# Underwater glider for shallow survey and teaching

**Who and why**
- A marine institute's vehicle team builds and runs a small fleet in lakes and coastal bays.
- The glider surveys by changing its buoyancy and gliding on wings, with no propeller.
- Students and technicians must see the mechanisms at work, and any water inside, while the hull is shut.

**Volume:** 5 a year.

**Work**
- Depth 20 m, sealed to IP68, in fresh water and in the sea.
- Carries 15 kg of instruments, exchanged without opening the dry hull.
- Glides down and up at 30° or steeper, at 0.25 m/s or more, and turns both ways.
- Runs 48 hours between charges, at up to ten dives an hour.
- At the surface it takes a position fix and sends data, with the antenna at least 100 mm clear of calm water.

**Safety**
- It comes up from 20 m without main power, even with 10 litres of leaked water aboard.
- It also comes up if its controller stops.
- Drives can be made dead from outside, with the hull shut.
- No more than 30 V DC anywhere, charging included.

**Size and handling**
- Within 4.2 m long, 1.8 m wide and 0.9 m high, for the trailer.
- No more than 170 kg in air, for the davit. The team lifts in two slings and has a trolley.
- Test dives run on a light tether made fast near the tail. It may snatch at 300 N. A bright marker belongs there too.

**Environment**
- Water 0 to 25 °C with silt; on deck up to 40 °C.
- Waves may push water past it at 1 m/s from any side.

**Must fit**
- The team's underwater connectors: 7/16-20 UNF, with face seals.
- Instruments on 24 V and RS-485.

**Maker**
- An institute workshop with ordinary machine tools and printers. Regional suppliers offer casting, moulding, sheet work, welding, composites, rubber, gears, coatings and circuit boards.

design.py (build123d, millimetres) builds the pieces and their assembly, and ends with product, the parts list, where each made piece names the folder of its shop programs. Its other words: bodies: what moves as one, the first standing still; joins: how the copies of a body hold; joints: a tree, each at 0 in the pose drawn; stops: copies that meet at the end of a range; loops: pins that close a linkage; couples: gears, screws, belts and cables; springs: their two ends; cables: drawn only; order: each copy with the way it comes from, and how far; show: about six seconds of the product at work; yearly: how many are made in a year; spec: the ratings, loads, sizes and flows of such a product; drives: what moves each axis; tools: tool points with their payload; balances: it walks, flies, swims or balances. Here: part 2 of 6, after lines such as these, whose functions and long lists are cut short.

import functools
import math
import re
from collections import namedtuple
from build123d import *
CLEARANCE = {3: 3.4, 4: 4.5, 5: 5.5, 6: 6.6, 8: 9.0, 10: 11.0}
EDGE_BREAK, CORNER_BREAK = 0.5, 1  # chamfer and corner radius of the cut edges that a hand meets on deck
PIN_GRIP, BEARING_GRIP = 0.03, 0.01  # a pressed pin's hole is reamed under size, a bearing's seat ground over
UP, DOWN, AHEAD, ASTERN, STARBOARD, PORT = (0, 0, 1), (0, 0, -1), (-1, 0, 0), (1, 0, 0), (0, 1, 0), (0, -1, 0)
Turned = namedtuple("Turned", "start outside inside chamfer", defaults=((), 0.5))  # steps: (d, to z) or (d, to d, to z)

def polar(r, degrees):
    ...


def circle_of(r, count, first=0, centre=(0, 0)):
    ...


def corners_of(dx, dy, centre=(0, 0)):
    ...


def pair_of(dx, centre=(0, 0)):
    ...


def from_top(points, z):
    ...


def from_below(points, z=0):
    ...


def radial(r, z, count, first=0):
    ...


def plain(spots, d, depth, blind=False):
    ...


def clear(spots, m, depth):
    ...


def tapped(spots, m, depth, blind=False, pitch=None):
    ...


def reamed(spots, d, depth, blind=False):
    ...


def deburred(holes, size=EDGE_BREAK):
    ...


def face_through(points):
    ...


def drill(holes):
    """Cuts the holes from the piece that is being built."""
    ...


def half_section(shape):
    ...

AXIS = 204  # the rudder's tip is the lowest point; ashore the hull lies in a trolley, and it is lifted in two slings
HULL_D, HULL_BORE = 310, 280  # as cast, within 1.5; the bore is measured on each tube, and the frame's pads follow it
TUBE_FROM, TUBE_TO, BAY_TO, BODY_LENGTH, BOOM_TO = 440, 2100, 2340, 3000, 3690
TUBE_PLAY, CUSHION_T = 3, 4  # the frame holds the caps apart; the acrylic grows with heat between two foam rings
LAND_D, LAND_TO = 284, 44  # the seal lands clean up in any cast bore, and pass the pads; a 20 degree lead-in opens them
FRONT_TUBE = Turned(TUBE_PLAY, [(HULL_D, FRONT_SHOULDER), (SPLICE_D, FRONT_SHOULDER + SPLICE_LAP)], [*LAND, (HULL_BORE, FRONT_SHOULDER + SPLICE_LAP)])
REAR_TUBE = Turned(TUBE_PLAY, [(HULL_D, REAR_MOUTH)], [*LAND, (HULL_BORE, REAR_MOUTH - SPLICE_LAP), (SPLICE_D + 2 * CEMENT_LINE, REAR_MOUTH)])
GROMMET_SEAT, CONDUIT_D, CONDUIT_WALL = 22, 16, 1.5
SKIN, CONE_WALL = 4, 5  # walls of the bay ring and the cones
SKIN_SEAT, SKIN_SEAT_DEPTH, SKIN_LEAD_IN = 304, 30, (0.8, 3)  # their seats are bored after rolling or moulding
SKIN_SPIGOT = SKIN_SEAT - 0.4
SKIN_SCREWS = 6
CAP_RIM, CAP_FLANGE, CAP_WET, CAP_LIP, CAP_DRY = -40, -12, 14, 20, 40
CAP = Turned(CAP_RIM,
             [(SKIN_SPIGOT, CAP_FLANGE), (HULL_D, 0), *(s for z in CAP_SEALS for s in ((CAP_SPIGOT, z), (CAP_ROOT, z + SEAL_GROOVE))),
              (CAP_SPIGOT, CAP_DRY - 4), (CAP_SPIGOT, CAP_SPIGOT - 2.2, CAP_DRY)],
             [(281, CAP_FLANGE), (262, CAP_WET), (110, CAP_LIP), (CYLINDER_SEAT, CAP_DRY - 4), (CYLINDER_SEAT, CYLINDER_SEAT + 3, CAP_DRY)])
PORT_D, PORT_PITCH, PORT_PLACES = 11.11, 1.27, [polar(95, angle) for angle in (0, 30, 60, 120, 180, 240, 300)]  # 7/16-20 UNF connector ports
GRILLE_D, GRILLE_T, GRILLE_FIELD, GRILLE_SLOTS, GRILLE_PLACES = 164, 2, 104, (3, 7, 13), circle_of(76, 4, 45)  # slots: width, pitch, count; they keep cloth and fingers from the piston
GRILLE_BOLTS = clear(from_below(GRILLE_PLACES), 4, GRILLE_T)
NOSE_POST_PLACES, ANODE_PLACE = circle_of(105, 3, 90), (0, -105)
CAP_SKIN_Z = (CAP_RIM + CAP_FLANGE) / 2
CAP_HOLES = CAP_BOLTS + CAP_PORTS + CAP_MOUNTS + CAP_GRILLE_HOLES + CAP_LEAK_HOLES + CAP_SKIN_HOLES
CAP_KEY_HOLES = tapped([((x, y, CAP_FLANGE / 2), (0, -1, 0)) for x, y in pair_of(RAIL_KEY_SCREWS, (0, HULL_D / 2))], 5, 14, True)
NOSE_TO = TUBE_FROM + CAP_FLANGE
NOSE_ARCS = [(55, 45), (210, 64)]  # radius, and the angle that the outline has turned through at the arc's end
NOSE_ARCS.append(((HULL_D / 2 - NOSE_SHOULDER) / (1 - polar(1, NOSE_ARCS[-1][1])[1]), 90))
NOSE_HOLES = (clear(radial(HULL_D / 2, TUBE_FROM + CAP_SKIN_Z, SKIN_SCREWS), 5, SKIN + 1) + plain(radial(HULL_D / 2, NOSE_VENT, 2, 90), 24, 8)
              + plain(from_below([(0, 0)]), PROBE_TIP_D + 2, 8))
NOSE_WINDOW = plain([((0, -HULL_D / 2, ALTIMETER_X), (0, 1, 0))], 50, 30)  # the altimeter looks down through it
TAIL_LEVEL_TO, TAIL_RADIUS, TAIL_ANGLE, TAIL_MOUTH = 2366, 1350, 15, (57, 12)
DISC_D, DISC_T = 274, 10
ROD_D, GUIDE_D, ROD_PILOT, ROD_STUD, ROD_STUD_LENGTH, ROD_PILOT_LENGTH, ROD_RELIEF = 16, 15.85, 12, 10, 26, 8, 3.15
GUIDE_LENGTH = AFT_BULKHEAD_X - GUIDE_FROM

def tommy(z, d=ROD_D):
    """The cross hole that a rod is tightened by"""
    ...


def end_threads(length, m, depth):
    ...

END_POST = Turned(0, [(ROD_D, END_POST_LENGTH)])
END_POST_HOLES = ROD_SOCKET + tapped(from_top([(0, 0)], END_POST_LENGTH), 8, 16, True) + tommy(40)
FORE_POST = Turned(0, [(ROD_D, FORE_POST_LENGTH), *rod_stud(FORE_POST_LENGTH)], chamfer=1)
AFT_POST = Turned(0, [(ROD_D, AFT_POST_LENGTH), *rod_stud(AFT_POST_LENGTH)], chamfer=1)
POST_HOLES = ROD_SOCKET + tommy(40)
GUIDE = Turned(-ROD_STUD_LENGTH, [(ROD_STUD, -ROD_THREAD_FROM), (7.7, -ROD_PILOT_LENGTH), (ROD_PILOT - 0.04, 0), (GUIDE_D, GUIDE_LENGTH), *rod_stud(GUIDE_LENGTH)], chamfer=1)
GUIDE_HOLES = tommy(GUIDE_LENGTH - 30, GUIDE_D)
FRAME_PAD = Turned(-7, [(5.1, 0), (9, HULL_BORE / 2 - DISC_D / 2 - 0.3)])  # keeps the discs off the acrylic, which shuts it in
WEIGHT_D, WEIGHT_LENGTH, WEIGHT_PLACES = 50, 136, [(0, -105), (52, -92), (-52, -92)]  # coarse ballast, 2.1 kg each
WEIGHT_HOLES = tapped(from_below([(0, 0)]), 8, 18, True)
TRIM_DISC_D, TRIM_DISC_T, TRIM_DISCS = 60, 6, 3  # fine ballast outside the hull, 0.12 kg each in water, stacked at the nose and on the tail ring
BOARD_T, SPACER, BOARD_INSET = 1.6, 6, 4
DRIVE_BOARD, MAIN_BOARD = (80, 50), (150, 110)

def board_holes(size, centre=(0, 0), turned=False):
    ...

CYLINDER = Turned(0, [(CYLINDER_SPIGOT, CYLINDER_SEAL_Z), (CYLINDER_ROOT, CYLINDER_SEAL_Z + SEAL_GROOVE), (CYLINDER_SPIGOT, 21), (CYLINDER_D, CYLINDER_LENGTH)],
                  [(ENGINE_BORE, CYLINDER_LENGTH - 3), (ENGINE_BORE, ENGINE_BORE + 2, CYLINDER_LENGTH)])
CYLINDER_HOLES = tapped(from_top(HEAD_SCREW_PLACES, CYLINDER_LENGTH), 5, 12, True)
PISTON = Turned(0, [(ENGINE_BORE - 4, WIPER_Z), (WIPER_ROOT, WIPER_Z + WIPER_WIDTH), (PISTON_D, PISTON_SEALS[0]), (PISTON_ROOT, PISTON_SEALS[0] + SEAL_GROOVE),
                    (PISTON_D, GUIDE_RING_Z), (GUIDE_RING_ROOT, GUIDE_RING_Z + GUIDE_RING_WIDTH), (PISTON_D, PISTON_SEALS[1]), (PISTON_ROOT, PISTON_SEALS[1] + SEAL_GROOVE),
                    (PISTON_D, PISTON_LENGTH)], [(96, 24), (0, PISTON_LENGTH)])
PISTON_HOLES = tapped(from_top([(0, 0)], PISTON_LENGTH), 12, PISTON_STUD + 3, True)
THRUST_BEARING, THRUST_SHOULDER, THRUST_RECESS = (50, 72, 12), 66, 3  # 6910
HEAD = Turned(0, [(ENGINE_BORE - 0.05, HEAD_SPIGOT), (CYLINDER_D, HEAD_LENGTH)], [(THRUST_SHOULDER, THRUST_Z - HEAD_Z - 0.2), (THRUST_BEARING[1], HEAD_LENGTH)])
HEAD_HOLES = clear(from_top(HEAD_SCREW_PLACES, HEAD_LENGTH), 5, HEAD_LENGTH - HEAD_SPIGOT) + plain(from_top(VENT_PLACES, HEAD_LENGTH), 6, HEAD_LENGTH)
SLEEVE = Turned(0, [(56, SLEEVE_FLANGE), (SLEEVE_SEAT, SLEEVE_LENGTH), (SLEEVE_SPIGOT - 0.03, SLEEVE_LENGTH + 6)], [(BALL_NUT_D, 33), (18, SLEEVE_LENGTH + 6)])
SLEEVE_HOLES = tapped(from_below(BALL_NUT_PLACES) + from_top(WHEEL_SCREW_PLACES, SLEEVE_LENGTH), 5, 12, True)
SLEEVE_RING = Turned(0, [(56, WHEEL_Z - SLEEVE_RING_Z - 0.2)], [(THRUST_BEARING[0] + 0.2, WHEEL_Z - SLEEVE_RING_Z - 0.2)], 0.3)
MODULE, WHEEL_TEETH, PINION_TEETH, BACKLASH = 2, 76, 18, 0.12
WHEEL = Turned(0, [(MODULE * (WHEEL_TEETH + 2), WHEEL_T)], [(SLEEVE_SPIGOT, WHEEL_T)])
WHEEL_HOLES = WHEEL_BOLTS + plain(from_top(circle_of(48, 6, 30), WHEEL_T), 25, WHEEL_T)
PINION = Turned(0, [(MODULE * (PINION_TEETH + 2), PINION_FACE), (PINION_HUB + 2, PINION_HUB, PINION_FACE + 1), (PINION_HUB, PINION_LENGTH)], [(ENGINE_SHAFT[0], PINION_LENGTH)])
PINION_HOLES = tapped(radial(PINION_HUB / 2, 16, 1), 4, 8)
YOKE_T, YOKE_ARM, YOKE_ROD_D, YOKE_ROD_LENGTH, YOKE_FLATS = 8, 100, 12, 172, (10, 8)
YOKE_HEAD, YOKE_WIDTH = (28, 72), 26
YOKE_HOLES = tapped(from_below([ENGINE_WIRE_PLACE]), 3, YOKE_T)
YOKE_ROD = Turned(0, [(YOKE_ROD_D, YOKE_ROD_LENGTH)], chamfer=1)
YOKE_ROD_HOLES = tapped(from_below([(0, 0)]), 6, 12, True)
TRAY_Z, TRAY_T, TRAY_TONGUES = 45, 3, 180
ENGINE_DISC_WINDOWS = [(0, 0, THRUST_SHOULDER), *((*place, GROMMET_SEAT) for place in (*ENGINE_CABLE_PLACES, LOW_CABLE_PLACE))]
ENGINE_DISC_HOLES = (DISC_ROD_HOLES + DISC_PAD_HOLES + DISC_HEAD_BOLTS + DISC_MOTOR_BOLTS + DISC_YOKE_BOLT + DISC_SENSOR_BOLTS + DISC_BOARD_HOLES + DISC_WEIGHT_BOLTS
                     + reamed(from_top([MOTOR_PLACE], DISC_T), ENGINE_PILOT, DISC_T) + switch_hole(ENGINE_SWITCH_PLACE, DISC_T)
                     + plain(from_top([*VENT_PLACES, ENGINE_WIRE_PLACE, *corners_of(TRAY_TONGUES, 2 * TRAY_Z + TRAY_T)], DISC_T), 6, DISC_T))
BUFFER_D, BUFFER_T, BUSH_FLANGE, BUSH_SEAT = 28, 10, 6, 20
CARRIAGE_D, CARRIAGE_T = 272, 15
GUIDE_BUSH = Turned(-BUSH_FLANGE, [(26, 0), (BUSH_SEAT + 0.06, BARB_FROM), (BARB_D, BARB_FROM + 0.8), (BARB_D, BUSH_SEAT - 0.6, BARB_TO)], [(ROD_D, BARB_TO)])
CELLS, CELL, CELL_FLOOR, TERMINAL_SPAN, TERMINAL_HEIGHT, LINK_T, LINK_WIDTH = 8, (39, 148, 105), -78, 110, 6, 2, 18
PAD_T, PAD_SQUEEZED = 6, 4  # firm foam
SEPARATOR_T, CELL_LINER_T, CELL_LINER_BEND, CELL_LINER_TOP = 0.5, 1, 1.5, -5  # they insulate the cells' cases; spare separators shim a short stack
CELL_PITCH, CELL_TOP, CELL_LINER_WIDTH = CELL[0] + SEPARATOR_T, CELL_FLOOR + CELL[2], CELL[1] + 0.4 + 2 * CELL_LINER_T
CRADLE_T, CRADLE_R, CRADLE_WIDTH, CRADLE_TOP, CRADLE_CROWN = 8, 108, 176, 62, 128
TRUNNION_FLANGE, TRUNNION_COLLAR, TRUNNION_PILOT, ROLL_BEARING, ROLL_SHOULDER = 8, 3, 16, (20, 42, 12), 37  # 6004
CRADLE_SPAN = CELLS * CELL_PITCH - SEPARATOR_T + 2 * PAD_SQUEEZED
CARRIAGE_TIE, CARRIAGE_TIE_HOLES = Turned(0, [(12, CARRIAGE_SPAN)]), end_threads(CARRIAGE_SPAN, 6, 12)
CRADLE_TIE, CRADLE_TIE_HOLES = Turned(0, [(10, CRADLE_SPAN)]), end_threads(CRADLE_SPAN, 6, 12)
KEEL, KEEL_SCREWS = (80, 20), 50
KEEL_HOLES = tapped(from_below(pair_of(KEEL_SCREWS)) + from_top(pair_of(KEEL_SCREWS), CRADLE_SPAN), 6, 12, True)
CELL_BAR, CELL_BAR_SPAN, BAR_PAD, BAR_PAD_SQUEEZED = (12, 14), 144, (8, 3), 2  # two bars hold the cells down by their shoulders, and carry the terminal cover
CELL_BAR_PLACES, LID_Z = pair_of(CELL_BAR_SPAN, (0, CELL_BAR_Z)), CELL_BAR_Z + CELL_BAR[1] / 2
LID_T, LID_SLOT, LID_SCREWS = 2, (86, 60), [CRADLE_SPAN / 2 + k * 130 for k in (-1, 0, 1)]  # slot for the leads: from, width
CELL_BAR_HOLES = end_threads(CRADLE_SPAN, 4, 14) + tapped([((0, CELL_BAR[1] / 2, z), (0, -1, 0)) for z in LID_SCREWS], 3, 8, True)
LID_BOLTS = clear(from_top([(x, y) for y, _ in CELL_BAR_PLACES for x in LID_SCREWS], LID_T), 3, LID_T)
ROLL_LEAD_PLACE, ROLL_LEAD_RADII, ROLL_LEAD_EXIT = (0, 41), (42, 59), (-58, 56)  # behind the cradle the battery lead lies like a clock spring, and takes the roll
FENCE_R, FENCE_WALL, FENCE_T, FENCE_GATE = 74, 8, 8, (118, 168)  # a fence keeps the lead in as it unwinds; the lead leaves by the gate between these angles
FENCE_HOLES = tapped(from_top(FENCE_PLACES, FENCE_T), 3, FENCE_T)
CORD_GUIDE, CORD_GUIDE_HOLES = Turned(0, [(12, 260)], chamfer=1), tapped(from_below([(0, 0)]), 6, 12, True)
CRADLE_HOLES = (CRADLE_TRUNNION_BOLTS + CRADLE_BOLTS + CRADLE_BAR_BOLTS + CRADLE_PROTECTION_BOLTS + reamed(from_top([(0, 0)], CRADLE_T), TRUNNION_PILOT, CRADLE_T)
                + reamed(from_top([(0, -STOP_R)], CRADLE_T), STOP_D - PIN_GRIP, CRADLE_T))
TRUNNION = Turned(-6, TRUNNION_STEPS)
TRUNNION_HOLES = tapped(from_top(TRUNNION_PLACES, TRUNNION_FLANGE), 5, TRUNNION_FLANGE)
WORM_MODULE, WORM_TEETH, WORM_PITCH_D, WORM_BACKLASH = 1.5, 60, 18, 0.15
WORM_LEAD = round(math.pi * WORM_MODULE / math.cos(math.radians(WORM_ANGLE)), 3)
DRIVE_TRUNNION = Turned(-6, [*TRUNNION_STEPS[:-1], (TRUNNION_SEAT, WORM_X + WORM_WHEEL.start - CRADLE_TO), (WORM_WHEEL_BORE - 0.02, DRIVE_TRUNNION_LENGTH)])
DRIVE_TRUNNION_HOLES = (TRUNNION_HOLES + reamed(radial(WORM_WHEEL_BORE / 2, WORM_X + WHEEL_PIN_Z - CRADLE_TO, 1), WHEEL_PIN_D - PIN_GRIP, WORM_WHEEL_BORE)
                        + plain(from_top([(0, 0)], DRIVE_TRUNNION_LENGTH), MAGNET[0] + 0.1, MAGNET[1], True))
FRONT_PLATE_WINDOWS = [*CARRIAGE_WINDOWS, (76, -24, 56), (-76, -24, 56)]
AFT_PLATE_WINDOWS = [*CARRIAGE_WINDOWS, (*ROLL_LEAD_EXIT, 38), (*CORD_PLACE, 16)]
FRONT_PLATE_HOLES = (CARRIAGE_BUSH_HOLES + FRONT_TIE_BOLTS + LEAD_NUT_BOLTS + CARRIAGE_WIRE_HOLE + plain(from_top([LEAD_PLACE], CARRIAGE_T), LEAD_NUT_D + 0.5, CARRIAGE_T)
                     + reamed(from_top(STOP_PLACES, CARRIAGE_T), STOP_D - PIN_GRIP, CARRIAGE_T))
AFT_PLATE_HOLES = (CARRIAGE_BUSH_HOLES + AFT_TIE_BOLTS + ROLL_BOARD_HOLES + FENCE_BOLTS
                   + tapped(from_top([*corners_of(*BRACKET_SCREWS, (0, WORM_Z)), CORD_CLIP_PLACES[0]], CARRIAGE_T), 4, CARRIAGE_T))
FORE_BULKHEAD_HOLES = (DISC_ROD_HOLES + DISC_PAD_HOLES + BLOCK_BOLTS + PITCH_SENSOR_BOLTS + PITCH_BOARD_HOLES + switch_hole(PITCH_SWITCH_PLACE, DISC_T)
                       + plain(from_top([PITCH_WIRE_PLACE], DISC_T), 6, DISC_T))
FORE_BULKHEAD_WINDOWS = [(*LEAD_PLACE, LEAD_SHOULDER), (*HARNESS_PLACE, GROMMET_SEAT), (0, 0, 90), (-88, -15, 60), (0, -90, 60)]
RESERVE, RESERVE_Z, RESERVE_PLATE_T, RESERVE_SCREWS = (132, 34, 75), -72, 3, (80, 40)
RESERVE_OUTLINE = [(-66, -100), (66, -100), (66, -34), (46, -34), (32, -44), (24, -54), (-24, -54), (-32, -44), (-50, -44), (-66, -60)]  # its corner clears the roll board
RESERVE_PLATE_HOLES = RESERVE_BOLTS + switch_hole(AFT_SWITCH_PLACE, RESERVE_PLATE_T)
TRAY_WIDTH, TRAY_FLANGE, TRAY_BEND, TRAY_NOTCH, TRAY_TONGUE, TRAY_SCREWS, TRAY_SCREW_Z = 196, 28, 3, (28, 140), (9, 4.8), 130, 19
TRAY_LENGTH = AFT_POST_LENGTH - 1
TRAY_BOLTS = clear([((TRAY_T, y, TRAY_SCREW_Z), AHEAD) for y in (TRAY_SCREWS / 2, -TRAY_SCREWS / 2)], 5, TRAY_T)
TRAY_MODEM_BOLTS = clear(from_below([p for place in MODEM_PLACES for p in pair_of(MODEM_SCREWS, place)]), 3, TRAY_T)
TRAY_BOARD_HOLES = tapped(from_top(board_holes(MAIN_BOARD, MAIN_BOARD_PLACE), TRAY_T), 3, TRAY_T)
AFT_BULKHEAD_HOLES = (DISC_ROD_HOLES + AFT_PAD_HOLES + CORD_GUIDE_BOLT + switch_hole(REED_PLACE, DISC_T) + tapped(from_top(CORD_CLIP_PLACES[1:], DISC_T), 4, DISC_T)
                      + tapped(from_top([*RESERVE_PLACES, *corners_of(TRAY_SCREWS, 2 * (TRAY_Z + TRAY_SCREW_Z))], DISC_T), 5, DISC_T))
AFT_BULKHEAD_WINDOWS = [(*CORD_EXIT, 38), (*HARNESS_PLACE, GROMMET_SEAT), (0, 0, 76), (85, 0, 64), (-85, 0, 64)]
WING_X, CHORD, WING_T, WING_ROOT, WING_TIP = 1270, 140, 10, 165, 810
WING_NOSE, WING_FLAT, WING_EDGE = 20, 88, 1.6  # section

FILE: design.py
# ---------------------------------------------------------------- nose bay

NOSE_POST_LENGTH, PAYLOAD_D, PAYLOAD_T = 194, 232, 6
NOSE_POST = Turned(0, [(ROD_D, NOSE_POST_LENGTH), (6, NOSE_POST_LENGTH + 2.5), (8, NOSE_POST_LENGTH + 13)], chamfer=0.8)
NOSE_POST_HOLES = tapped(from_below([(0, 0)]), 8, 16, True) + tommy(40)
PAYLOAD_X = TUBE_FROM + CAP_WET - NOSE_POST_LENGTH - PAYLOAD_T
PROBE_D, PROBE_PROUD, PROBE_BASE = 32, 22, (44, 30)
FOAM_TO = PAYLOAD_X - PROBE_BASE[1]
NOSE_FOAM = Turned(115, [(180, 222, 170), (222, 253, FOAM_TO)], [(PROBE_D - 0.4, FOAM_TO)])  # rigid closed-cell PVC; it floats the payload
NOSE_WEIGHT_LENGTH, NOSE_WEIGHT_PLACES = 120, corners_of(104, 62, (0, -55))  # they stand in for the payload, on its four holes: 2.4 kg each in water
NOSE_WEIGHT_HOLES = end_threads(NOSE_WEIGHT_LENGTH, 8, 18)
PROBE_HOLES = tapped(from_below([(0, 0)]), 8, 16)
ALTIMETER, ALTIMETER_Z, ALTIMETER_SCREWS = (40, 90), -75, 40
ALTIMETER_HOLES = tapped(from_below([(0, s * ALTIMETER_SCREWS / 2) for s in (1, -1)]), 5, 10)
COMPASS, COMPASS_PLACE, COMPASS_SCREWS = (60, 36, 24), (0, 55), 44
COMPASS_HOLES = tapped(from_below(pair_of(COMPASS_SCREWS)), 5, 10)
PAYLOAD_POST_BOLTS = clear(from_below(NOSE_POST_PLACES), 8, PAYLOAD_T)
PAYLOAD_PROBE_BOLT = clear(from_top([(0, 0)], PAYLOAD_T), 8, PAYLOAD_T)
PAYLOAD_SENSOR_BOLTS = clear(from_below([*((0, ALTIMETER_Z + s * ALTIMETER_SCREWS / 2) for s in (1, -1)), *pair_of(COMPASS_SCREWS, COMPASS_PLACE)]), 5, PAYLOAD_T)
PAYLOAD_WEIGHT_BOLTS = clear(from_below(NOSE_WEIGHT_PLACES), 8, PAYLOAD_T)
PAYLOAD_HOLES = PAYLOAD_POST_BOLTS + PAYLOAD_PROBE_BOLT + PAYLOAD_SENSOR_BOLTS + PAYLOAD_WEIGHT_BOLTS
PAYLOAD_WINDOWS = [(66, 40, 44), (-66, 40, 44)]

# ---------------------------------------------------------------- float bay and float

BAY_FROM = TUBE_TO - CAP_FLANGE
BAY_LENGTH = BAY_TO - BAY_FROM
HATCH, HATCH_ANGLE, HATCH_CORNER = (2184, 2304), 70, 12
EDGE_TRIM, EDGE_TRIM_WALL, EDGE_TRIM_ANGLE = (2, 5), 1.5, 60  # on the hatch's aft edge, where the strap bears: its back, and how far it reaches on
LEAD_OUT_X, LEAD_OUT_ANGLE, COVER_NOTCH = 2156, 14, 36  # the leads to the rail leave by a grommet ahead of the hatch, to port of the crown; a notch in the cover clears it
TAIL_RING_LENGTH, TAIL_RING_WEB = 48, 8
TAIL_RING_X = BAY_TO - TAIL_RING_LENGTH / 2
TAIL_RING = Turned(0, [(SKIN_SPIGOT, TAIL_RING_LENGTH)], [(36, TAIL_RING_WEB), (283, TAIL_RING_LENGTH)], 1)
SNAP_ANGLE, SNAP_SPAN, SNAP_D, SNAP_HEIGHT = 82, 140, 4, 4.5  # press studs that the float bursts open
LANYARD_X, LANYARD_WIDTH, LANYARD_T, LANYARD_BEND, LANYARD_REACH, LANYARD_TAIL = 2290, 20, 3, 20, 333, 9
BAY_MIDDLE = (BAY_FROM + BAY_TO) / 2


def on_bay(x, degrees):
    y, z = polar(1, degrees)
    return ((y * HULL_D / 2, z * HULL_D / 2, x - BAY_FROM), (-y, -z, 0))


BAY_BOLTS = clear([s for x in (TUBE_TO - CAP_SKIN_Z, TAIL_RING_X + TAIL_RING_LENGTH / 4) for s in radial(HULL_D / 2, x - BAY_FROM, SKIN_SCREWS)], 5, SKIN + 1)
BAY_SNAPS = plain([on_bay(BAY_MIDDLE + i * SNAP_SPAN / 2, 90 + j * SNAP_ANGLE) for i in (1, -1) for j in (1, -1)], SNAP_D, SKIN + 1)
LANYARD_WASHER = (12, 4.3, 1)
BAY_LANYARD_HOLE = tapped([on_bay(LANYARD_X, 0)], 4, SKIN + 0.5)
BAY_DRAINS = deburred(plain([on_bay(BAY_MIDDLE, 270 + s * 25) for s in (1, -1)], 20, SKIN + 2), CORNER_BREAK)
BAY_LEAD_HOLE = plain([on_bay(LEAD_OUT_X, 90 + LEAD_OUT_ANGLE)], GROMMET_SEAT, SKIN + 2)
CHARGE_SOCKET, SOCKET_REACH = tapped([on_bay(2175, 240)], PORT_D, SKIN + 1, pitch=PORT_PITCH), 24
# The inflator's lead runs through a second socket; with its plug pulled, the float can't fire on deck
ISOLATING_SOCKET, SOCKET_HEX = tapped([on_bay(2175, 300)], PORT_D, SKIN + 1, pitch=PORT_PITCH), 5
ISOLATING_PLUG = Turned(0, [(22, 28)], [(15.9, 7.1), (0, 28)])  # its soft bore grips the socket's 16
BAY_HOLES = BAY_BOLTS + BAY_SNAPS + BAY_LANYARD_HOLE + BAY_DRAINS + BAY_LEAD_HOLE + CHARGE_SOCKET + ISOLATING_SOCKET
STRAP_Y, STRAP_SCREW_Z, STRAP_SCREWS, STRAP_CLAMP = 45, 92, 28, (56, 16, 4)
STRAP_PLACES, TAIL_TRIM_PLACES = pair_of(STRAP_SCREWS, (STRAP_Y, STRAP_SCREW_Z)), pair_of(84, (0, -111))
SPINE_FOOT_PLACES, INFLATOR_PLACE, INFLATOR_SCREWS = circle_of(36, 4), (-85, -60), 28
INFLATOR, CARTRIDGE = (44, 44, 60), (40, 170)
INFLATOR_HOLES = tapped(from_below(pair_of(INFLATOR_SCREWS)), 5, 10)
INFLATOR_BOLTS = clear(from_top(pair_of(INFLATOR_SCREWS, INFLATOR_PLACE), TAIL_RING_WEB), 5, TAIL_RING_WEB)
TAIL_RING_CABLE_PLACES = [(75, 60), (-75, 60), (75, -60), (0, -115)]
TAIL_RING_HOLES = (tapped([s for k in (1, 3) for s in radial(SKIN_SPIGOT / 2, k * TAIL_RING_LENGTH / 4, SKIN_SCREWS)], 5, 11) + INFLATOR_BOLTS
                   + tapped(from_top([*SPINE_FOOT_PLACES, *STRAP_PLACES], TAIL_RING_WEB), 6, TAIL_RING_WEB) + tapped(from_top(TAIL_TRIM_PLACES, TAIL_RING_WEB), 8, TAIL_RING_WEB)
                   + plain(from_top(TAIL_RING_CABLE_PLACES, TAIL_RING_WEB), GROMMET_SEAT, TAIL_RING_WEB))
# The float lies round the hull like a collar: one tube of flat-cut panels, round a row of balls (across, down its plane, radius) with a cross seam at each
FLOAT_ORIGIN, FLOAT_TILT, FLOAT_WALL = (2230, 0, 254), 50, 1  # coated cloth of 1100 g/m2, as lift bags have; it packs into two litres
FLOAT_BALLS = [(-375, 130, 22), (-205, 60, 90), (-5, 10, 94), (200, 10, 94), (335, 45, 38), (295, 150, 56), (225, 330, 52), (165, 455, 22)]
TAPE_WIDTH, TAPE_T, BUTT_GAP, TIP_LAP = 30, 0.3, 1, 20  # every seam is butted under a welded tape, and the tips are welded in: 1.9 N/mm of tension loads them in shear only
NIPPLE_PANEL, NIPPLE_Y, NIPPLE_D, NIPPLE_LENGTH = 2, 110, 10, 24
RELIEF_PANEL, RELIEF_PLACE, RELIEF_D = 3, (145, 180), 20  # along its panel, and round it from the long seam; it passes 16 L/s, and the inflator's jet 4.5
FITTING_FLANGE = (10, 1.5)  # width and thickness; welded inside the cloth, so that the gas presses it on
STRAP_WIDTH, STRAP_T, STRAP_BEND, STRAP_TAIL, STRAP_LAP = 50, 1.5, 6, 12, 24  # a loop right round the float takes its 190 N; both ends lie under the clamp
STRAP_CLAMP_BOLTS = clear(from_top(pair_of(STRAP_SCREWS), STRAP_CLAMP[2]), 6, STRAP_CLAMP[2])
COVER_PLACE, COVER_R, COVER_ARC, COVER_WIDTH, COVER_T, COVER_CORNER = (LANYARD_X, 248, -85), 240, 486, 190, 2, 25

# ---------------------------------------------------------------- tail

SPINE, SPINE_WALL, SPINE_FLANGE, SPINE_TO, SPINE_PLUG = 50, 3, 8, 2940, 34
SPINE_FROM = TAIL_RING_X + TAIL_RING_WEB + SPINE_FLANGE
SPINE_SPIGOT = SPINE - 2 * SPINE_WALL - 0.2
SPINE_FOOT = Turned(-SPINE_FLANGE - 4, [(TAIL_RING.inside[0][0] - 0.05, -SPINE_FLANGE), (90, 0), (SPINE_SPIGOT, 90)], [(25, 90)])
FOOT_SCREW_STATIONS = (44, 78)
SPINE_FOOT_BOLTS = clear(from_top(SPINE_FOOT_PLACES, 0), 6, SPINE_FLANGE)
SPINE_FOOT_HOLES = SPINE_FOOT_BOLTS + tapped([s for z in FOOT_SCREW_STATIONS for s in radial(SPINE_SPIGOT / 2, z, 4)], 5, 10)
BOOM_D, BOOM_BORE, SOCKET_D, SOCKET_TO, SOCKET_DEPTH, BOOM_SCREW_X = 50, 44, 56, 3080, 100, 3068
SOCKET_LENGTH, BOOM_FROM = SOCKET_TO - SPINE_TO, SOCKET_TO - SOCKET_DEPTH
SOCKET = Turned(-SPINE_PLUG, [(SPINE_SPIGOT, 0), (SOCKET_D, SOCKET_LENGTH)], [(30, BOOM_FROM - SPINE_TO), (BOOM_D + 0.2, SOCKET_LENGTH)])
SOCKET_BOLTS = clear(radial(SOCKET_D / 2, BOOM_SCREW_X - SPINE_TO, 3, 90), 5, 4)
SOCKET_HOLES = SOCKET_BOLTS + tapped(radial(SPINE_SPIGOT / 2, -SPINE_PLUG / 2, 4), 5, 7.5)
BOOM_CAP_T, BOOM_CAP_PLUG, BEACON, BOOM_VENTS = 5, 24, (36, 110), (3215, 3652)  # the boom floods; its beacon is for a heavy glider, which hangs nose down from its float with the fin under water
BOOM_LENGTH = BOOM_TO - BOOM_CAP_T - BOOM_FROM
BOOM_CAP_BOLTS = clear(radial(BOOM_D / 2, BOOM_LENGTH - BOOM_CAP_PLUG / 2, 3, 90)[1:], 5, 4)
BOOM_HOLES = clear(radial(BOOM_D / 2, BOOM_SCREW_X - BOOM_FROM, 3, 90), 5, 4) + BOOM_CAP_BOLTS + plain([s for x in BOOM_VENTS for s in radial(BOOM_D / 2, x - BOOM_FROM, 2, 90)], 6, 4)
BOOM_PLUG = Turned(0, [(BOOM_BORE - 0.2, 110)], [(6, 110)], 1)
BOOM_PLUG_HOLES = tapped(radial(BOOM_BORE / 2 - 0.1, BOOM_SCREW_X - BOOM_FROM, 3, 90), 5, 12, True)
BOOM_CAP = Turned(-BOOM_CAP_PLUG, [(BOOM_BORE - 0.2, 0), (BOOM_D, BOOM_CAP_T)], chamfer=1)
BOOM_CAP_HOLES = tapped(from_below([(0, 0)], -BOOM_CAP_PLUG), 6, 14, True) + tapped(radial(BOOM_BORE / 2 - 0.1, -BOOM_CAP_PLUG / 2, 3, 90)[1:], 5, 11, True)
RUDDER_X, ELEVATOR_X, RUDDER_RANGE, ELEVATOR_RANGE = 2860, 2890, 60, 30
STOCK_D, HUB_D, STOCK_BUSH_SEAT, STOCK_FLAT = 12, 16, 20, 1  # the stocks are cold-drawn bar, ground to their clearance
TILLER_Z, TILLER_T, TILLER_ARM, TILLER_BOSS, TILLER_END = SPINE / 2 + 6, 8, 25, 28, 12  # z runs out along a stock
TILLER_MIDDLE = TILLER_Z + TILLER_T / 2
STOCK_BUSH = Turned(-5, [(STOCK_BUSH_SEAT + 0.06, 0), (24, TILLER_Z - SPINE / 2 - 0.2)], [(HUB_D + 0.1, TILLER_Z - SPINE / 2 - 0.2)], 0.3)  # with room to close in its seat and to swell
HUB = Turned(-TILLER_Z - 3, [(22, -TILLER_Z), (HUB_D - 0.08, TILLER_Z + TILLER_T)], [(STOCK_D, TILLER_Z + TILLER_T)], 0.3)
HUB_HOLES = plain(radial(HUB_D / 2, TILLER_MIDDLE, 1, 270), 5.1, 3.5)
TILLER_SET_HOLE = tapped([((0, -TILLER_BOSS / 2, TILLER_T / 2), (0, 1, 0))], 5, 7)
TILLER_HOLES = reamed(from_top([(0, 0)], TILLER_T), HUB_D, TILLER_T) + tapped(from_top([(0, TILLER_ARM)], TILLER_T), 5, TILLER_T) + TILLER_SET_HOLE
PUSH_ROD_WIDTH, PIVOT_D, PIVOT_THREAD, PIVOT_PLAY = 12, 6, 6, 1
PUSH_RODS, PUSH_ROD_T = {"Rudder": 310, "Elevator": 220}, {"Rudder": 5, "Elevator": 3}
SERVO, SERVO_OFFSET, SERVO_EARS, SERVO_SCREWS = (66, 30, 38), 17, (86, 3), (77, 16)
SERVO_BOLTS = clear(from_top(corners_of(*SERVO_SCREWS, (-SERVO_OFFSET, 0)), SERVO_EARS[1]), 3, SERVO_EARS[1])
RUDDER_SERVO_X, ELEVATOR_SERVO_X = RUDDER_X - PUSH_RODS["Rudder"], ELEVATOR_X - PUSH_RODS["Elevator"]
SPINE_BOLTS = clear([s for x in (*(SPINE_FROM + z for z in FOOT_SCREW_STATIONS), SPINE_TO - SPINE_PLUG / 2) for s in radial(SPINE / 2, x, 4)], 5, SPINE_WALL)
SPINE_HOLES = (SPINE_BOLTS + reamed(radial(SPINE / 2, RUDDER_X, 1, 270) + radial(SPINE / 2, ELEVATOR_X, 1), STOCK_BUSH_SEAT, SPINE)
               + tapped([((y, -SPINE / 2, x), (0, 1, 0)) for x, y in corners_of(*SERVO_SCREWS, (RUDDER_SERVO_X - SERVO_OFFSET, 0))], 3, SPINE_WALL)
               + tapped([((SPINE / 2, z, x), (-1, 0, 0)) for x, z in corners_of(*SERVO_SCREWS, (ELEVATOR_SERVO_X - SERVO_OFFSET, 0))], 3, SPINE_WALL))
# Fins: x from the stock, z out along it from the hull's axis
FIN_ROOT, FIN_TIP, FIN_THICKNESS = (30, -62, 102), (195, -18, 95), 0.13  # z, leading edge, trailing edge
FIN_FOOT = ((-50, 80), (100, 40))  # the root follows the cone
FIN_PIN_Z, FIN_PIN, STOCK_END, RUDDER_DROP = 100, (3, 16), 135, AXIS - FIN_TIP[0]
FIN_FLAT_FROM, FIN_FLAT, FIN_PLAY = 80, 2, 0.3  # a flat on the stock turns the fin, and the pin keeps it on
STOCK_SHAFT = STOCK_D - 0.04
ELEVATOR_STOCK = Turned(-STOCK_END, [(STOCK_SHAFT, STOCK_END)])
RUDDER_STOCK = Turned(-TILLER_Z, [(STOCK_SHAFT, STOCK_END + RUDDER_DROP)])
ELEVATOR_STOCK_HOLES = reamed([s for z in (FIN_PIN_Z, -FIN_PIN_Z) for s in radial(STOCK_D / 2, z, 1, 90)], FIN_PIN[0] - PIN_GRIP, STOCK_D)
RUDDER_STOCK_HOLES = reamed(radial(STOCK_D / 2, FIN_PIN_Z + RUDDER_DROP, 1, 90), FIN_PIN[0] - PIN_GRIP, STOCK_D)
ELEVATOR_FLATS = (-1, [(FIN_FLAT_FROM, STOCK_END), (-STOCK_END, -FIN_FLAT_FROM)])  # the side that faces aft, and the stretches
RUDDER_FLATS = (1, [(FIN_FLAT_FROM + RUDDER_DROP, STOCK_END + RUDDER_DROP)])
FIN_HOLES = plain([((0, 12, FIN_PIN_Z), (0, -1, 0))], FIN_PIN[0], 24)
TAIL_BOLTS = clear(radial(HULL_D / 2, BAY_TO + TAIL_RING_LENGTH / 4, SKIN_SCREWS), 5, SKIN + 1)
TAIL_KEY_HOLES = plain([((TILLER_MIDDLE, -70, ELEVATOR_X), (0, 1, 0)), ((78, -TILLER_MIDDLE, RUDDER_X), (-1, 0, 0))], 10, 36)  # drains, and the way to the tillers' set screws
TAIL_VENTS = plain(radial(HULL_D / 2, TAIL_RING_X + TAIL_RING_LENGTH + 10, 2, 90), 8, 8)  # air out, water in
# A window low on the starboard side shows both servos and their rods; its clear panel ends ahead of the rudder's swing
TAIL_PANEL_X, TAIL_PANEL_ANGLE, TAIL_PANEL_T = 2645, 315, 3
TAIL_PANEL, TAIL_WINDOW, TAIL_PANEL_SCREWS = (320, 102, 8), (288, 70, 10), (304, 86)  # along, across, corner
TAIL_PANEL_WAY = (*polar(1, TAIL_PANEL_ANGLE), 0)


def on_tail_panel(x, across):
    """A place on the panel's outside, looking inward."""
    lean = min(math.asin((x - TAIL_LEVEL_TO) / TAIL_RADIUS), math.radians(TAIL_ANGLE))
    r = HULL_D / 2 - TAIL_RADIUS * (1 - math.cos(lean)) - (x - TAIL_LEVEL_TO - TAIL_RADIUS * math.sin(lean)) * math.tan(lean)
    y, z = polar(1, TAIL_PANEL_ANGLE + math.degrees(math.asin(across / r)))
    outward = Vector(y * math.cos(lean), z * math.cos(lean), math.sin(lean))
    return tuple(Vector(y * r, z * r, x) + outward * TAIL_PANEL_T), tuple(-outward)


TAIL_PANEL_BOLTS = clear([on_tail_panel(TAIL_PANEL_X + i * TAIL_PANEL_SCREWS[0] / 2, j * TAIL_PANEL_SCREWS[1] / 2) for i in (-1, 0, 1) for j in (1, -1)], 4, TAIL_PANEL_T + CONE_WALL + 1)
TAIL_HOLES = TAIL_BOLTS + plain(radial(68, ELEVATOR_X, 2) + radial(78, RUDDER_X, 1, 270), STOCK_D + 4, 16) + TAIL_KEY_HOLES + TAIL_VENTS + TAIL_PANEL_BOLTS

# Marker float, clamped to the boom. The trials' tether is made fast round its neck, between two clips that take a snatch of 360 N; nothing pays out or lets go
MARKER_Y, MARKER_DROOP, MARKER_X, MARKER_BORE, CLIP_T = -82, 15, 3412, 12.5, 12
MARKER_PLACE = polar(MARKER_Y, MARKER_DROOP)
REEL_LENGTH, MARKER_LENGTH, MARKER_CAP_LENGTH, MARKER_RECESS = 102, 100, 60, 14
MARKER_SLEEVE, MARKER_WASHER = (12, 1.5), (24, 8.4, 2)  # the nuts draw the clips up on steel sleeves, which spare the three bodies
MARKER_REEL = Turned(0, [(70, 6), (70, 62, 10), (62, 34), (62, 90, 48), (90, REEL_LENGTH)], [(MARKER_BORE, REEL_LENGTH)], 2)
MARKER_FLOAT = Turned(0, [(98, MARKER_LENGTH)], [(MARKER_BORE, MARKER_LENGTH)], 2)
MARKER_CAP = Turned(0, [(92, MARKER_CAP_LENGTH - 16), (92, 74, MARKER_CAP_LENGTH)], [(MARKER_BORE, MARKER_CAP_LENGTH - MARKER_RECESS), (MARKER_WASHER[0] + 2, MARKER_CAP_LENGTH)], 2)
MARKER_CAP_HOLES = plain(radial(MARKER_CAP.outside[0][0] / 2, MARKER_CAP_LENGTH / 2, 1, 45), 8, 42)  # drains the bore
CLIP_STATIONS = (MARKER_X - CLIP_T, MARKER_X + REEL_LENGTH + MARKER_LENGTH)
CLIP_RING, CLIP_BORE, CLIP_ARM, CLIP_SLIT, CLIP_EARS = 64, BOOM_D + 0.2, 36, 3, (46, 20)  # the ears lie under the boom
CLIP_HOLES = (clear([((CLIP_EARS[0] - 7, CLIP_EARS[1] / 2, CLIP_T / 2), (0, -1, 0))], 5, CLIP_EARS[1] / 2)
              + tapped([((CLIP_EARS[0] - 7, -CLIP_EARS[1] / 2, CLIP_T / 2), (0, 1, 0))], 5, (CLIP_EARS[1] - CLIP_SLIT) / 2))
CLIP_ROD_HOLE = clear(from_top([(0, MARKER_Y)], CLIP_T), 8, CLIP_T)


# ---------------------------------------------------------------- shapes that several pieces share

BASE = (Align.CENTER, Align.CENTER, Align.MIN)


def turned(shape, holes=()):
    with BuildPart() as part:
        revolve(half_section(shape), Axis.Z)
        if holes:
            drill(holes)
    return part.part


def disc_outline(d, windows):
    with BuildSketch() as outline:
        Circle(d / 2)
        for x, y, size in windows:
            with Locations((x, y)):
                Circle(size / 2, mode=Mode.SUBTRACT)
    return outline.sketch


def plate(outline, t, holes=(), edge=0.0):
    with BuildPart() as part:
        extrude(outline, t, dir=UP)
        if edge:
            chamfer(part.edges().filter_by(Plane.XY), edge)
        if holes:
            drill(holes)
    return part.part


def gear_outline(module, teeth, backlash, helix=0.0):
    """Involute teeth of 20 degrees, the first on +x."""
    stretch = 1 / math.cos(math.radians(helix))
    pitch, pressure = module * teeth * stretch / 2, math.atan(math.tan(math.radians(20)) * stretch)
    base, tip, root = pitch * math.cos(pressure), pitch + module + 0.1, pitch - 1.25 * module
    involute = lambda angle: math.tan(angle) - angle
    half = lambda r: math.degrees(math.pi / 2 / teeth - backlash / 2 / pitch + involute(pressure) - involute(math.acos(min(base / r, 1))))
    radii = [root + (tip - root) * k / 5 for k in range(6)]
    edges = []
    for k in range(teeth):
        middle = 360 * k / teeth
        rising, falling = ([polar(r, middle + s * half(r)) for r in radii] for s in (-1, 1))
        edges += [Edge.make_spline(rising), Edge.make_line(rising[-1], falling[-1]), Edge.make_spline(falling[::-1]),
                  Edge.make_three_point_arc(falling[0], polar(root, middle + 180 / teeth), polar(root, middle + 360 / teeth - half(root)))]
    return Face(Wire(edges))


def nose_body(inset, end):
    """The solid nose, inset from its outside, running on level to the station end."""
    with BuildSketch(Plane.XZ) as section:
        with BuildLine():
            here, angle = Vector(0, inset), 0
            for radius, to in NOSE_ARCS:
                here, angle = JernArc(here, polar(1, angle), radius - inset, to - angle) @ 1, to
            Polyline(here, (here.X, end), (0, end), (0, inset))
        make_face()
    return revolve(section.sketch, Axis.Z, mode=Mode.PRIVATE)


def tail_body(inset, start, end):
    """The solid tail, inset from its outside, between two stations."""
    r = HULL_D / 2 - inset
    with BuildSketch(Plane.XZ) as section:
        with BuildLine():
            bend = JernArc((r, TAIL_LEVEL_TO), (0, 1), TAIL_RADIUS - inset, TAIL_ANGLE) @ 1
            Polyline(bend, (bend.X - (end - bend.Y) * math.tan(math.radians(TAIL_ANGLE)), end), (0, end), (0, start), (r, start), (r, TAIL_LEVEL_TO))
        make_face()
    return revolve(section.sketch, Axis.Z, mode=Mode.PRIVATE)


def skin_seat(z, way):
    """The room of a bored seat with its lead-in, from a mouth at z."""
    r, (lead, length) = SKIN_SEAT / 2, SKIN_LEAD_IN
    return Solid.revolve(face_through([(0, z), (r + lead, z), (r, z + way * length), (r, z + way * SKIN_SEAT_DEPTH), (0, z + way * SKIN_SEAT_DEPTH)]), 360, Axis.Z)


FLOAT_PLANE = Plane(FLOAT_ORIGIN, x_dir=STARBOARD, z_dir=(-math.sin(math.radians(FLOAT_TILT)), 0, -math.cos(math.radians(FLOAT_TILT))))
Panel = namedtuple("Panel", "plane length radii taper")  # its axis is the plane's x, its long seam lies on +y; taper in radians, positive where it narrows
PANELS = [Panel(Plane((x0, y0), x_dir=(x1 - x0, y1 - y0), z_dir=UP), length, (r0, r1), math.asin((r0 - r1) / length))
          for (x0, y0, r0), (x1, y1, r1) in zip(FLOAT_BALLS, FLOAT_BALLS[1:]) for length in [math.hypot(x1 - x0, y1 - y0)]]


def panel_radius(panel, x, inset=0.0):
    return (panel.radii[0] - inset) / math.cos(panel.taper) - x * math.tan(panel.taper)


def on_panel(panel, x, degrees):
    """A place on a panel's outside, looking outward."""
    y, z = polar(1, degrees)
    outward = (math.sin(panel.taper), y * math.cos(panel.taper), z * math.cos(panel.taper))
    return panel.plane.location * Plane((x, y * panel_radius(panel, x), z * panel_radius(panel, x)), z_dir=outward).location


def cross_seam(ball, inset=0.0):
    """The plane in which two panels meet at a ball, or in which the tube ends."""
    x, y, r = FLOAT_BALLS[ball]
    sides = PANELS[max(ball - 1, 0):ball + 1]
    normal = sum((panel.plane.x_dir / math.cos(panel.taper) for panel in sides), Vector())
    return Plane(Vector(x, y) + normal * ((r - inset) * sum(math.tan(panel.taper) for panel in sides) / normal.length ** 2), z_dir=normal)


def panel_cone(panel, *insets):
    """The wall between two insets from a panel's outside, or all that lies within one; it runs on past both seams."""
    ends = (-1.5 * panel.radii[0], panel.length + 1.5 * panel.radii[1])
    outer, *inner = ([(x, panel_radius(panel, x, inset)) for x in ends] for inset in insets)
    section = Face(Wire.make_polygon(outer + (inner[0] if inner else [(x, 0) for x in ends])[::-1]))
    return panel.plane.location * Solid.revolve(section, 360, Axis.X)


def long_seam(panel, width):
    """A slab through the side of a panel that faces the hull."""
    return panel.plane.location * Solid.make_box(3 * panel.length, 2 * max(panel.radii), width, Plane((-panel.length, 0, -width / 2)))


def between_seams(cone, start, end):
    return cone.split(start, Keep.TOP).split(end, Keep.BOTTOM)


FLOAT_RADIUS, FLOAT_MIDDLE = PANELS[NIPPLE_PANEL].radii[0], FLOAT_PLANE.from_local_coords((0, FLOAT_BALLS[NIPPLE_PANEL][1], 0))
NIPPLE_PLACE = (NIPPLE_Y - FLOAT_BALLS[NIPPLE_PANEL][0], 90 - FLOAT_TILT)  # straight under the tube
FLOAT_FITTINGS = {NIPPLE_PANEL: (NIPPLE_PLACE, NIPPLE_D), RELIEF_PANEL: (RELIEF_PLACE, RELIEF_D)}


def fitting_seat(k):
    return on_panel(PANELS[k], *FLOAT_FITTINGS[k][0])


def blade_section():
    """The wings' section in the XZ plane: an elliptic nose, flat sides and a long taper."""
    half, edge = WING_T / 2, WING_EDGE / 2
    with BuildSketch(Plane.XZ) as section:
        with BuildLine():
            EllipticalCenterArc((WING_NOSE, 0), WING_NOSE, half, start_angle=90, arc_size=180)
            for s in (1, -1):
                Line((WING_NOSE, s * half), (WING_FLAT, s * half))
                TangentArc((WING_FLAT, s * half), (CHORD, s * edge), tangent=(1, 0))
            Line((CHORD, edge), (CHORD, -edge))
        make_face()
    return section.sketch


def fin_section(z, lead, trail):
    """A symmetric four-digit foil with a blunt trailing edge."""
    chord = trail - lead
    half = lambda f: 5 * FIN_THICKNESS * chord * (0.2969 * math.sqrt(f) - 0.126 * f - 0.3516 * f ** 2 + 0.2843 * f ** 3 - 0.1015 * f ** 4) + 0.6 * f
    roots, nose, tail = [k / 9 for k in range(10)], 1.48 * FIN_THICKNESS * chord, -2.34 * FIN_THICKNESS * chord + 1.2
    sides = [Edge.make_spline([(lead + u * u * chord, s * half(u * u), z) for u in roots], [(0, s * nose, 0), (2 * chord, s * tail, 0)], parameters=roots, scale=False) for s in (1, -1)]
    return Wire([*sides, Edge.make_line(sides[0] @ 1, sides[1] @ 1)])


def angle_section(leg_x, leg_z, t, r):
    """A bent angle in the XZ plane, its outer corner at the origin; the legs' signs give their ways."""
    sx, sz = math.copysign(t, leg_x), math.copysign(t, leg_z)
    with BuildSketch(Plane.XZ) as section:
        Polygon((0, 0), (leg_x, 0), (leg_x, sz), (sx, sz), (sx, leg_z), (0, leg_z), align=None)
        for corner, radius in (((0, 0), r + t), ((sx, sz), r)):
            fillet(section.vertices().sort_by_distance(corner)[0], radius)
    return section.sketch


# ---------------------------------------------------------------- hull and frame

def make_nose_cone():
    with BuildPart() as part:
        add(nose_body(0, NOSE_TO))
        add(nose_body(CONE_WALL, NOSE_TO + 1), mode=Mode.SUBTRACT)
        add(skin_seat(NOSE_TO, -1), mode=Mode.SUBTRACT)
        drill(NOSE_HOLES + NOSE_WINDOW)
    return part.part


def tail_patch(size):
    """The outline of the tail's window or of its panel, seen square on."""
    with BuildSketch(Plane((0, 0, TAIL_PANEL_X), x_dir=UP, z_dir=TAIL_PANEL_WAY)) as patch:
        RectangleRounded(*size)
    return patch.sketch


def make_tail_cone():
    with BuildPart() as part:
        add(tail_body(0, BAY_TO, BODY_LENGTH))
        add(tail_body(CONE_WALL, BAY_TO - 1, BODY_LENGTH + 1), mode=Mode.SUBTRACT)
        add(skin_seat(BAY_TO, 1), mode=Mode.SUBTRACT)
        with Locations((0, 0, BODY_LENGTH - TAIL_MOUTH[1])):
            Cylinder(TAIL_MOUTH[0] / 2, TAIL_MOUTH[1], align=BASE, mode=Mode.SUBTRACT)
        extrude(tail_patch(TAIL_WINDOW), HULL_D, dir=TAIL_PANEL_WAY, mode=Mode.SUBTRACT)
        drill(TAIL_HOLES)
    return part.part


def make_tail_panel():
    with BuildPart() as part:
        add(tail_body(-TAIL_PANEL_T, BAY_TO, BODY_LENGTH))
        add(tail_body(-0.05, BAY_TO - 1, BODY_LENGTH + 1), mode=Mode.SUBTRACT)
        extrude(tail_patch(TAIL_PANEL), HULL_D, dir=TAIL_PANEL_WAY, mode=Mode.INTERSECT)
        drill(TAIL_PANEL_BOLTS)
    return part.part


def make_front_clear_tube():
    return turned(FRONT_TUBE)


def make_rear_clear_tube():
    return turned(REAR_TUBE)


def make_tube_cushion():
    return plate(disc_outline(HULL_D - 1, [(0, 0, LAND_D + 1)]), CUSHION_T)


def make_harness_tube():
    return plate(disc_outline(CONDUIT_D, [(0, 0, CONDUIT_D - 2 * CONDUIT_WALL)]), GUIDE_LENGTH + 2 * DISC_T)


def make_front_cap():
    return turned(CAP, CAP_HOLES)


def make_rear_cap():
    return turned(CAP, CAP_HOLES + CAP_KEY_HOLES)


def make_grille():
    width, pitch, count = GRILLE_SLOTS
    with BuildPart() as part:
        with BuildSketch():
            Circle(GRILLE_D / 2)
            for y in ((k - (count - 1) / 2) * pitch for k in range(count)):
                with Locations((0, y)):
                    SlotOverall(round(math.sqrt(GRILLE_FIELD ** 2 - 4 * y ** 2)), width, mode=Mode.SUBTRACT)
        extrude(amount=GRILLE_T)
        drill(GRILLE_BOLTS)
    return part.part


def make_end_post():
    return turned(END_POST, END_POST_HOLES)


def make_fore_post():
    return turned(FORE_POST, POST_HOLES)


def make_aft_post():
    return turned(AFT_POST, POST_HOLES)


def make_guide_rod():
    return turned(GUIDE, GUIDE_HOLES)


def make_frame_pad():
    return turned(FRAME_PAD)


def make_fore_bulkhead():
    return plate(disc_outline(DISC_D, FORE_BULKHEAD_WINDOWS), DISC_T, FORE_BULKHEAD_HOLES)


def make_aft_bulkhead():
    return plate(disc_outline(DISC_D, AFT_BULKHEAD_WINDOWS), DISC_T, AFT_BULKHEAD_HOLES)


def make_trim_weight():
    return plate(disc_outline(WEIGHT_D, []), WEIGHT_LENGTH, WEIGHT_HOLES)


def make_trim_disc():
    return plate(disc_outline(TRIM_DISC_D, [(0, 0, CLEARANCE[8])]), TRIM_DISC_T)

def tray_outline(start):
    with BuildSketch() as outline:
        with Locations((start, 0)):
            Rectangle(TRAY_LENGTH - start, TRAY_WIDTH, align=(Align.MIN, Align.CENTER))
        with Locations((TRAY_LENGTH, 0)):
            RectangleRounded(2 * TRAY_NOTCH[0], TRAY_NOTCH[1], 8, mode=Mode.SUBTRACT)
        with Locations(*[(TRAY_LENGTH, s * TRAY_TONGUES / 2) for s in (1, -1)]):
            Rectangle(*TRAY_TONGUE, align=(Align.MIN, Align.CENTER))
    return outline.sketch


def make_tray():
    with BuildPart() as part:
        extrude(angle_section(TRAY_FLANGE, TRAY_FLANGE, TRAY_T, TRAY_BEND), TRAY_WIDTH / 2, both=True)
        extrude(tray_outline(TRAY_FLANGE), TRAY_T)
        drill(TRAY_BOLTS + TRAY_MODEM_BOLTS + TRAY_BOARD_HOLES)
    return part.part


def reserve_outline():
    with BuildSketch() as outline:
        Polygon(*RESERVE_OUTLINE, align=None)
        fillet(outline.vertices(), 4)
    return outline.sketch


def make_reserve_plate():
    return plate(reserve_outline(), RESERVE_PLATE_T, RESERVE_PLATE_HOLES)


def pad(width, height, t=PAD_T, corner=4):
    with BuildPart() as part:
        with BuildSketch():
            RectangleRounded(width, height, corner)
        extrude(amount=t)
    return part.part


def make_reserve_pad():
    return pad(RESERVE[0] - 12, RESERVE[1] - 4)


def board(size):
    with BuildPart() as part:
        with BuildSketch():
            Rectangle(*size)
            with Locations(*board_holes(size)):
                Circle(1.6, mode=Mode.SUBTRACT)
        extrude(amount=BOARD_T)
    return part.part


def make_main_board():
    return board(MAIN_BOARD)


def make_drive_board():
    return board(DRIVE_BOARD)


# ---------------------------------------------------------------- buoyancy engine

def make_engine_disc():
    with BuildPart() as part:
        extrude(disc_outline(DISC_D, ENGINE_DISC_WINDOWS), DISC_T)
        Cylinder(THRUST_BEARING[1] / 2, THRUST_RECESS, align=BASE, mode=Mode.SUBTRACT)
        drill(ENGINE_DISC_HOLES)
    return part.part


def make_cylinder():
    return turned(CYLINDER, CYLINDER_HOLES)


def make_cylinder_head():
    return turned(HEAD, HEAD_HOLES)


def make_piston():
    return turned(PISTON, PISTON_HOLES)


def make_nut_sleeve():
    return turned(SLEEVE, SLEEVE_HOLES)


def make_sleeve_ring():
    return turned(SLEEVE_RING)


def spur_gear(blank, teeth, holes):
    with BuildPart() as part:
        revolve(half_section(blank), Axis.Z)
        extrude(gear_outline(MODULE, teeth, BACKLASH), blank.outside[-1][-1], dir=UP, mode=Mode.INTERSECT)
        drill(holes)
    return part.part


def make_engine_wheel():
    return spur_gear(WHEEL, WHEEL_TEETH, WHEEL_HOLES)


def make_engine_pinion():
    return spur_gear(PINION, PINION_TEETH, PINION_HOLES)


def yoke_outline():
    with BuildSketch() as outline:
        Circle(YOKE_WIDTH / 2)
        Rectangle(YOKE_ARM, YOKE_WIDTH, align=(Align.MAX, Align.CENTER))
        with Locations((-YOKE_ARM, 0)):
            RectangleRounded(*YOKE_HEAD, 6)
        fillet([v for v in outline.vertices() if abs(abs(v.Y) - YOKE_WIDTH / 2) < 0.01 and v.X < -1], 8)
        with Locations((-YOKE_ARM, 0)):
            SlotOverall(YOKE_ROD_D + 4, YOKE_ROD_D + 0.4, mode=Mode.SUBTRACT)
        with BuildSketch(mode=Mode.SUBTRACT):
            Circle(YOKE_FLATS[0] / 2 + 0.1)
            Rectangle(YOKE_WIDTH, YOKE_FLATS[1] + 0.2, mode=Mode.INTERSECT)
    return outline.sketch


def make_yoke():
    return plate(yoke_outline(), YOKE_T, YOKE_HOLES)


def make_yoke_rod():
    return turned(YOKE_ROD, YOKE_ROD_HOLES)


# ---------------------------------------------------------------- carriage and cradle

def carriage_plate(windows, holes, seat_z):
    with BuildPart() as part:
        extrude(disc_outline(CARRIAGE_D, windows), CARRIAGE_T)
        with Locations((0, 0, seat_z)):
            Cylinder(ROLL_BEARING[1] / 2, ROLL_BEARING[2], align=BASE, mode=Mode.SUBTRACT)
        drill(holes)
    return part.part


def make_carriage_front_plate():
    return carriage_plate(FRONT_PLATE_WINDOWS, FRONT_PLATE_HOLES, CARRIAGE_T - ROLL_BEARING[2])


def make_carriage_aft_plate():
    return carriage_plate(AFT_PLATE_WINDOWS, AFT_PLATE_HOLES, 0)


def fence_outline():
    with BuildSketch() as outline:
        with BuildLine(mode=Mode.PRIVATE):
            middle = CenterArc((0, 0), FENCE_R, FENCE_GATE[1], 360 + FENCE_GATE[0] - FENCE_GATE[1])
        SlotArc(middle, FENCE_WALL)
    return outline.sketch


def make_lead_fence():
    return plate(fence_outline(), FENCE_T, FENCE_HOLES)


def make_carriage_tie():
    return turned(CARRIAGE_TIE, CARRIAGE_TIE_HOLES)


def make_guide_bush():
    return turned(GUIDE_BUSH)


def make_buffer():
    return plate(disc_outline(BUFFER_D, [(0, 0, ROD_D - 0.5)]), BUFFER_T)


def cradle_outline():
    with BuildSketch() as outline:
        flank = [(CRADLE_WIDTH / 2, -CRADLE_R - 1), (CRADLE_WIDTH / 2, 6), ((CELL_BAR_SPAN + CELL_BAR[0]) / 2 + 1, LID_Z), (CRADLE_CROWN / 2, CRADLE_TOP)]
        Polygon(*flank, *((-x, y) for x, y in flank[::-1]), align=None)
        Circle(CRADLE_R, mode=Mode.INTERSECT)
        fillet([v for v in outline.vertices() if abs(v.X) > 1], 8)
        with Locations(ROLL_LEAD_PLACE):
            Circle(11, mode=Mode.SUBTRACT)
    return outline.sketch


def make_cradle_plate():
    return plate(cradle_outline(), CRADLE_T, CRADLE_HOLES)


def make_cradle_tie():
    return turned(CRADLE_TIE, CRADLE_TIE_HOLES)


def make_keel():
    with BuildPart() as part:
        Box(*KEEL, CRADLE_SPAN, align=BASE)
        drill(KEEL_HOLES)
    return part.part


def make_cell_pad():
    return pad(CELL[1] - 8, CELL[2] - 8)


def make_cell_separator():
    return pad(CELL[1] - 1, CELL[2] - 1, SEPARATOR_T, 2)


CELL_LINER_LENGTH = CRADLE_SPAN - 1


def make_cell_liner():
    with BuildPart() as part:
        extrude(Pos(CELL_LINER_WIDTH / 2, 0) * angle_section(-CELL_LINER_WIDTH / 2, CELL_LINER_TOP - CELL_FLOOR + CELL_LINER_T, CELL_LINER_T, CELL_LINER_BEND), CELL_LINER_LENGTH / 2, both=True)
        mirror(about=Plane.YZ)
    return part.part


def make_cell_bar():
    with BuildPart() as part:
        Box(*CELL_BAR, CRADLE_SPAN, align=BASE)
        drill(CELL_BAR_HOLES)
    return part.part


def make_bar_pad():
    return pad(CRADLE_SPAN - 2 * PAD_T - 2, *BAR_PAD, 2)


def make_terminal_cover():
    with BuildPart() as part:
        with BuildSketch():
            with Locations((CRADLE_SPAN / 2, 0)):
                RectangleRounded(CRADLE_SPAN - 2, CELL_BAR_SPAN + CELL_BAR[0], 3)
            with Locations((LID_SLOT[0], 0)):
                RectangleRounded(CRADLE_SPAN, LID_SLOT[1], 6, align=(Align.MIN, Align.CENTER), mode=Mode.SUBTRACT)
        extrude(amount=LID_T)
        drill(LID_BOLTS)
    return part.part


def make_cord_guide():
    return turned(CORD_GUIDE, CORD_GUIDE_HOLES)


def make_cell_link():
    with BuildPart() as part:
        with BuildSketch():
            SlotCenterToCenter(CELL_PITCH, LINK_WIDTH)
            with Locations(*pair_of(CELL_PITCH)):
                Circle(CLEARANCE[6] / 2, mode=Mode.SUBTRACT)
        extrude(amount=LINK_T)
    return part.part


def make_trunnion():
    return turned(TRUNNION, TRUNNION_HOLES)


def make_drive_trunnion():
    return turned(DRIVE_TRUNNION, DRIVE_TRUNNION_HOLES)


WORM_ROOT = WORM_PITCH_D / 2 - 1.25 * WORM_MODULE
WORM_ROOT_WIDTH = round(WORM_LEAD / 2 + WORM_BACKLASH - 2.5 * WORM_MODULE * math.tan(math.radians(20)), 2)
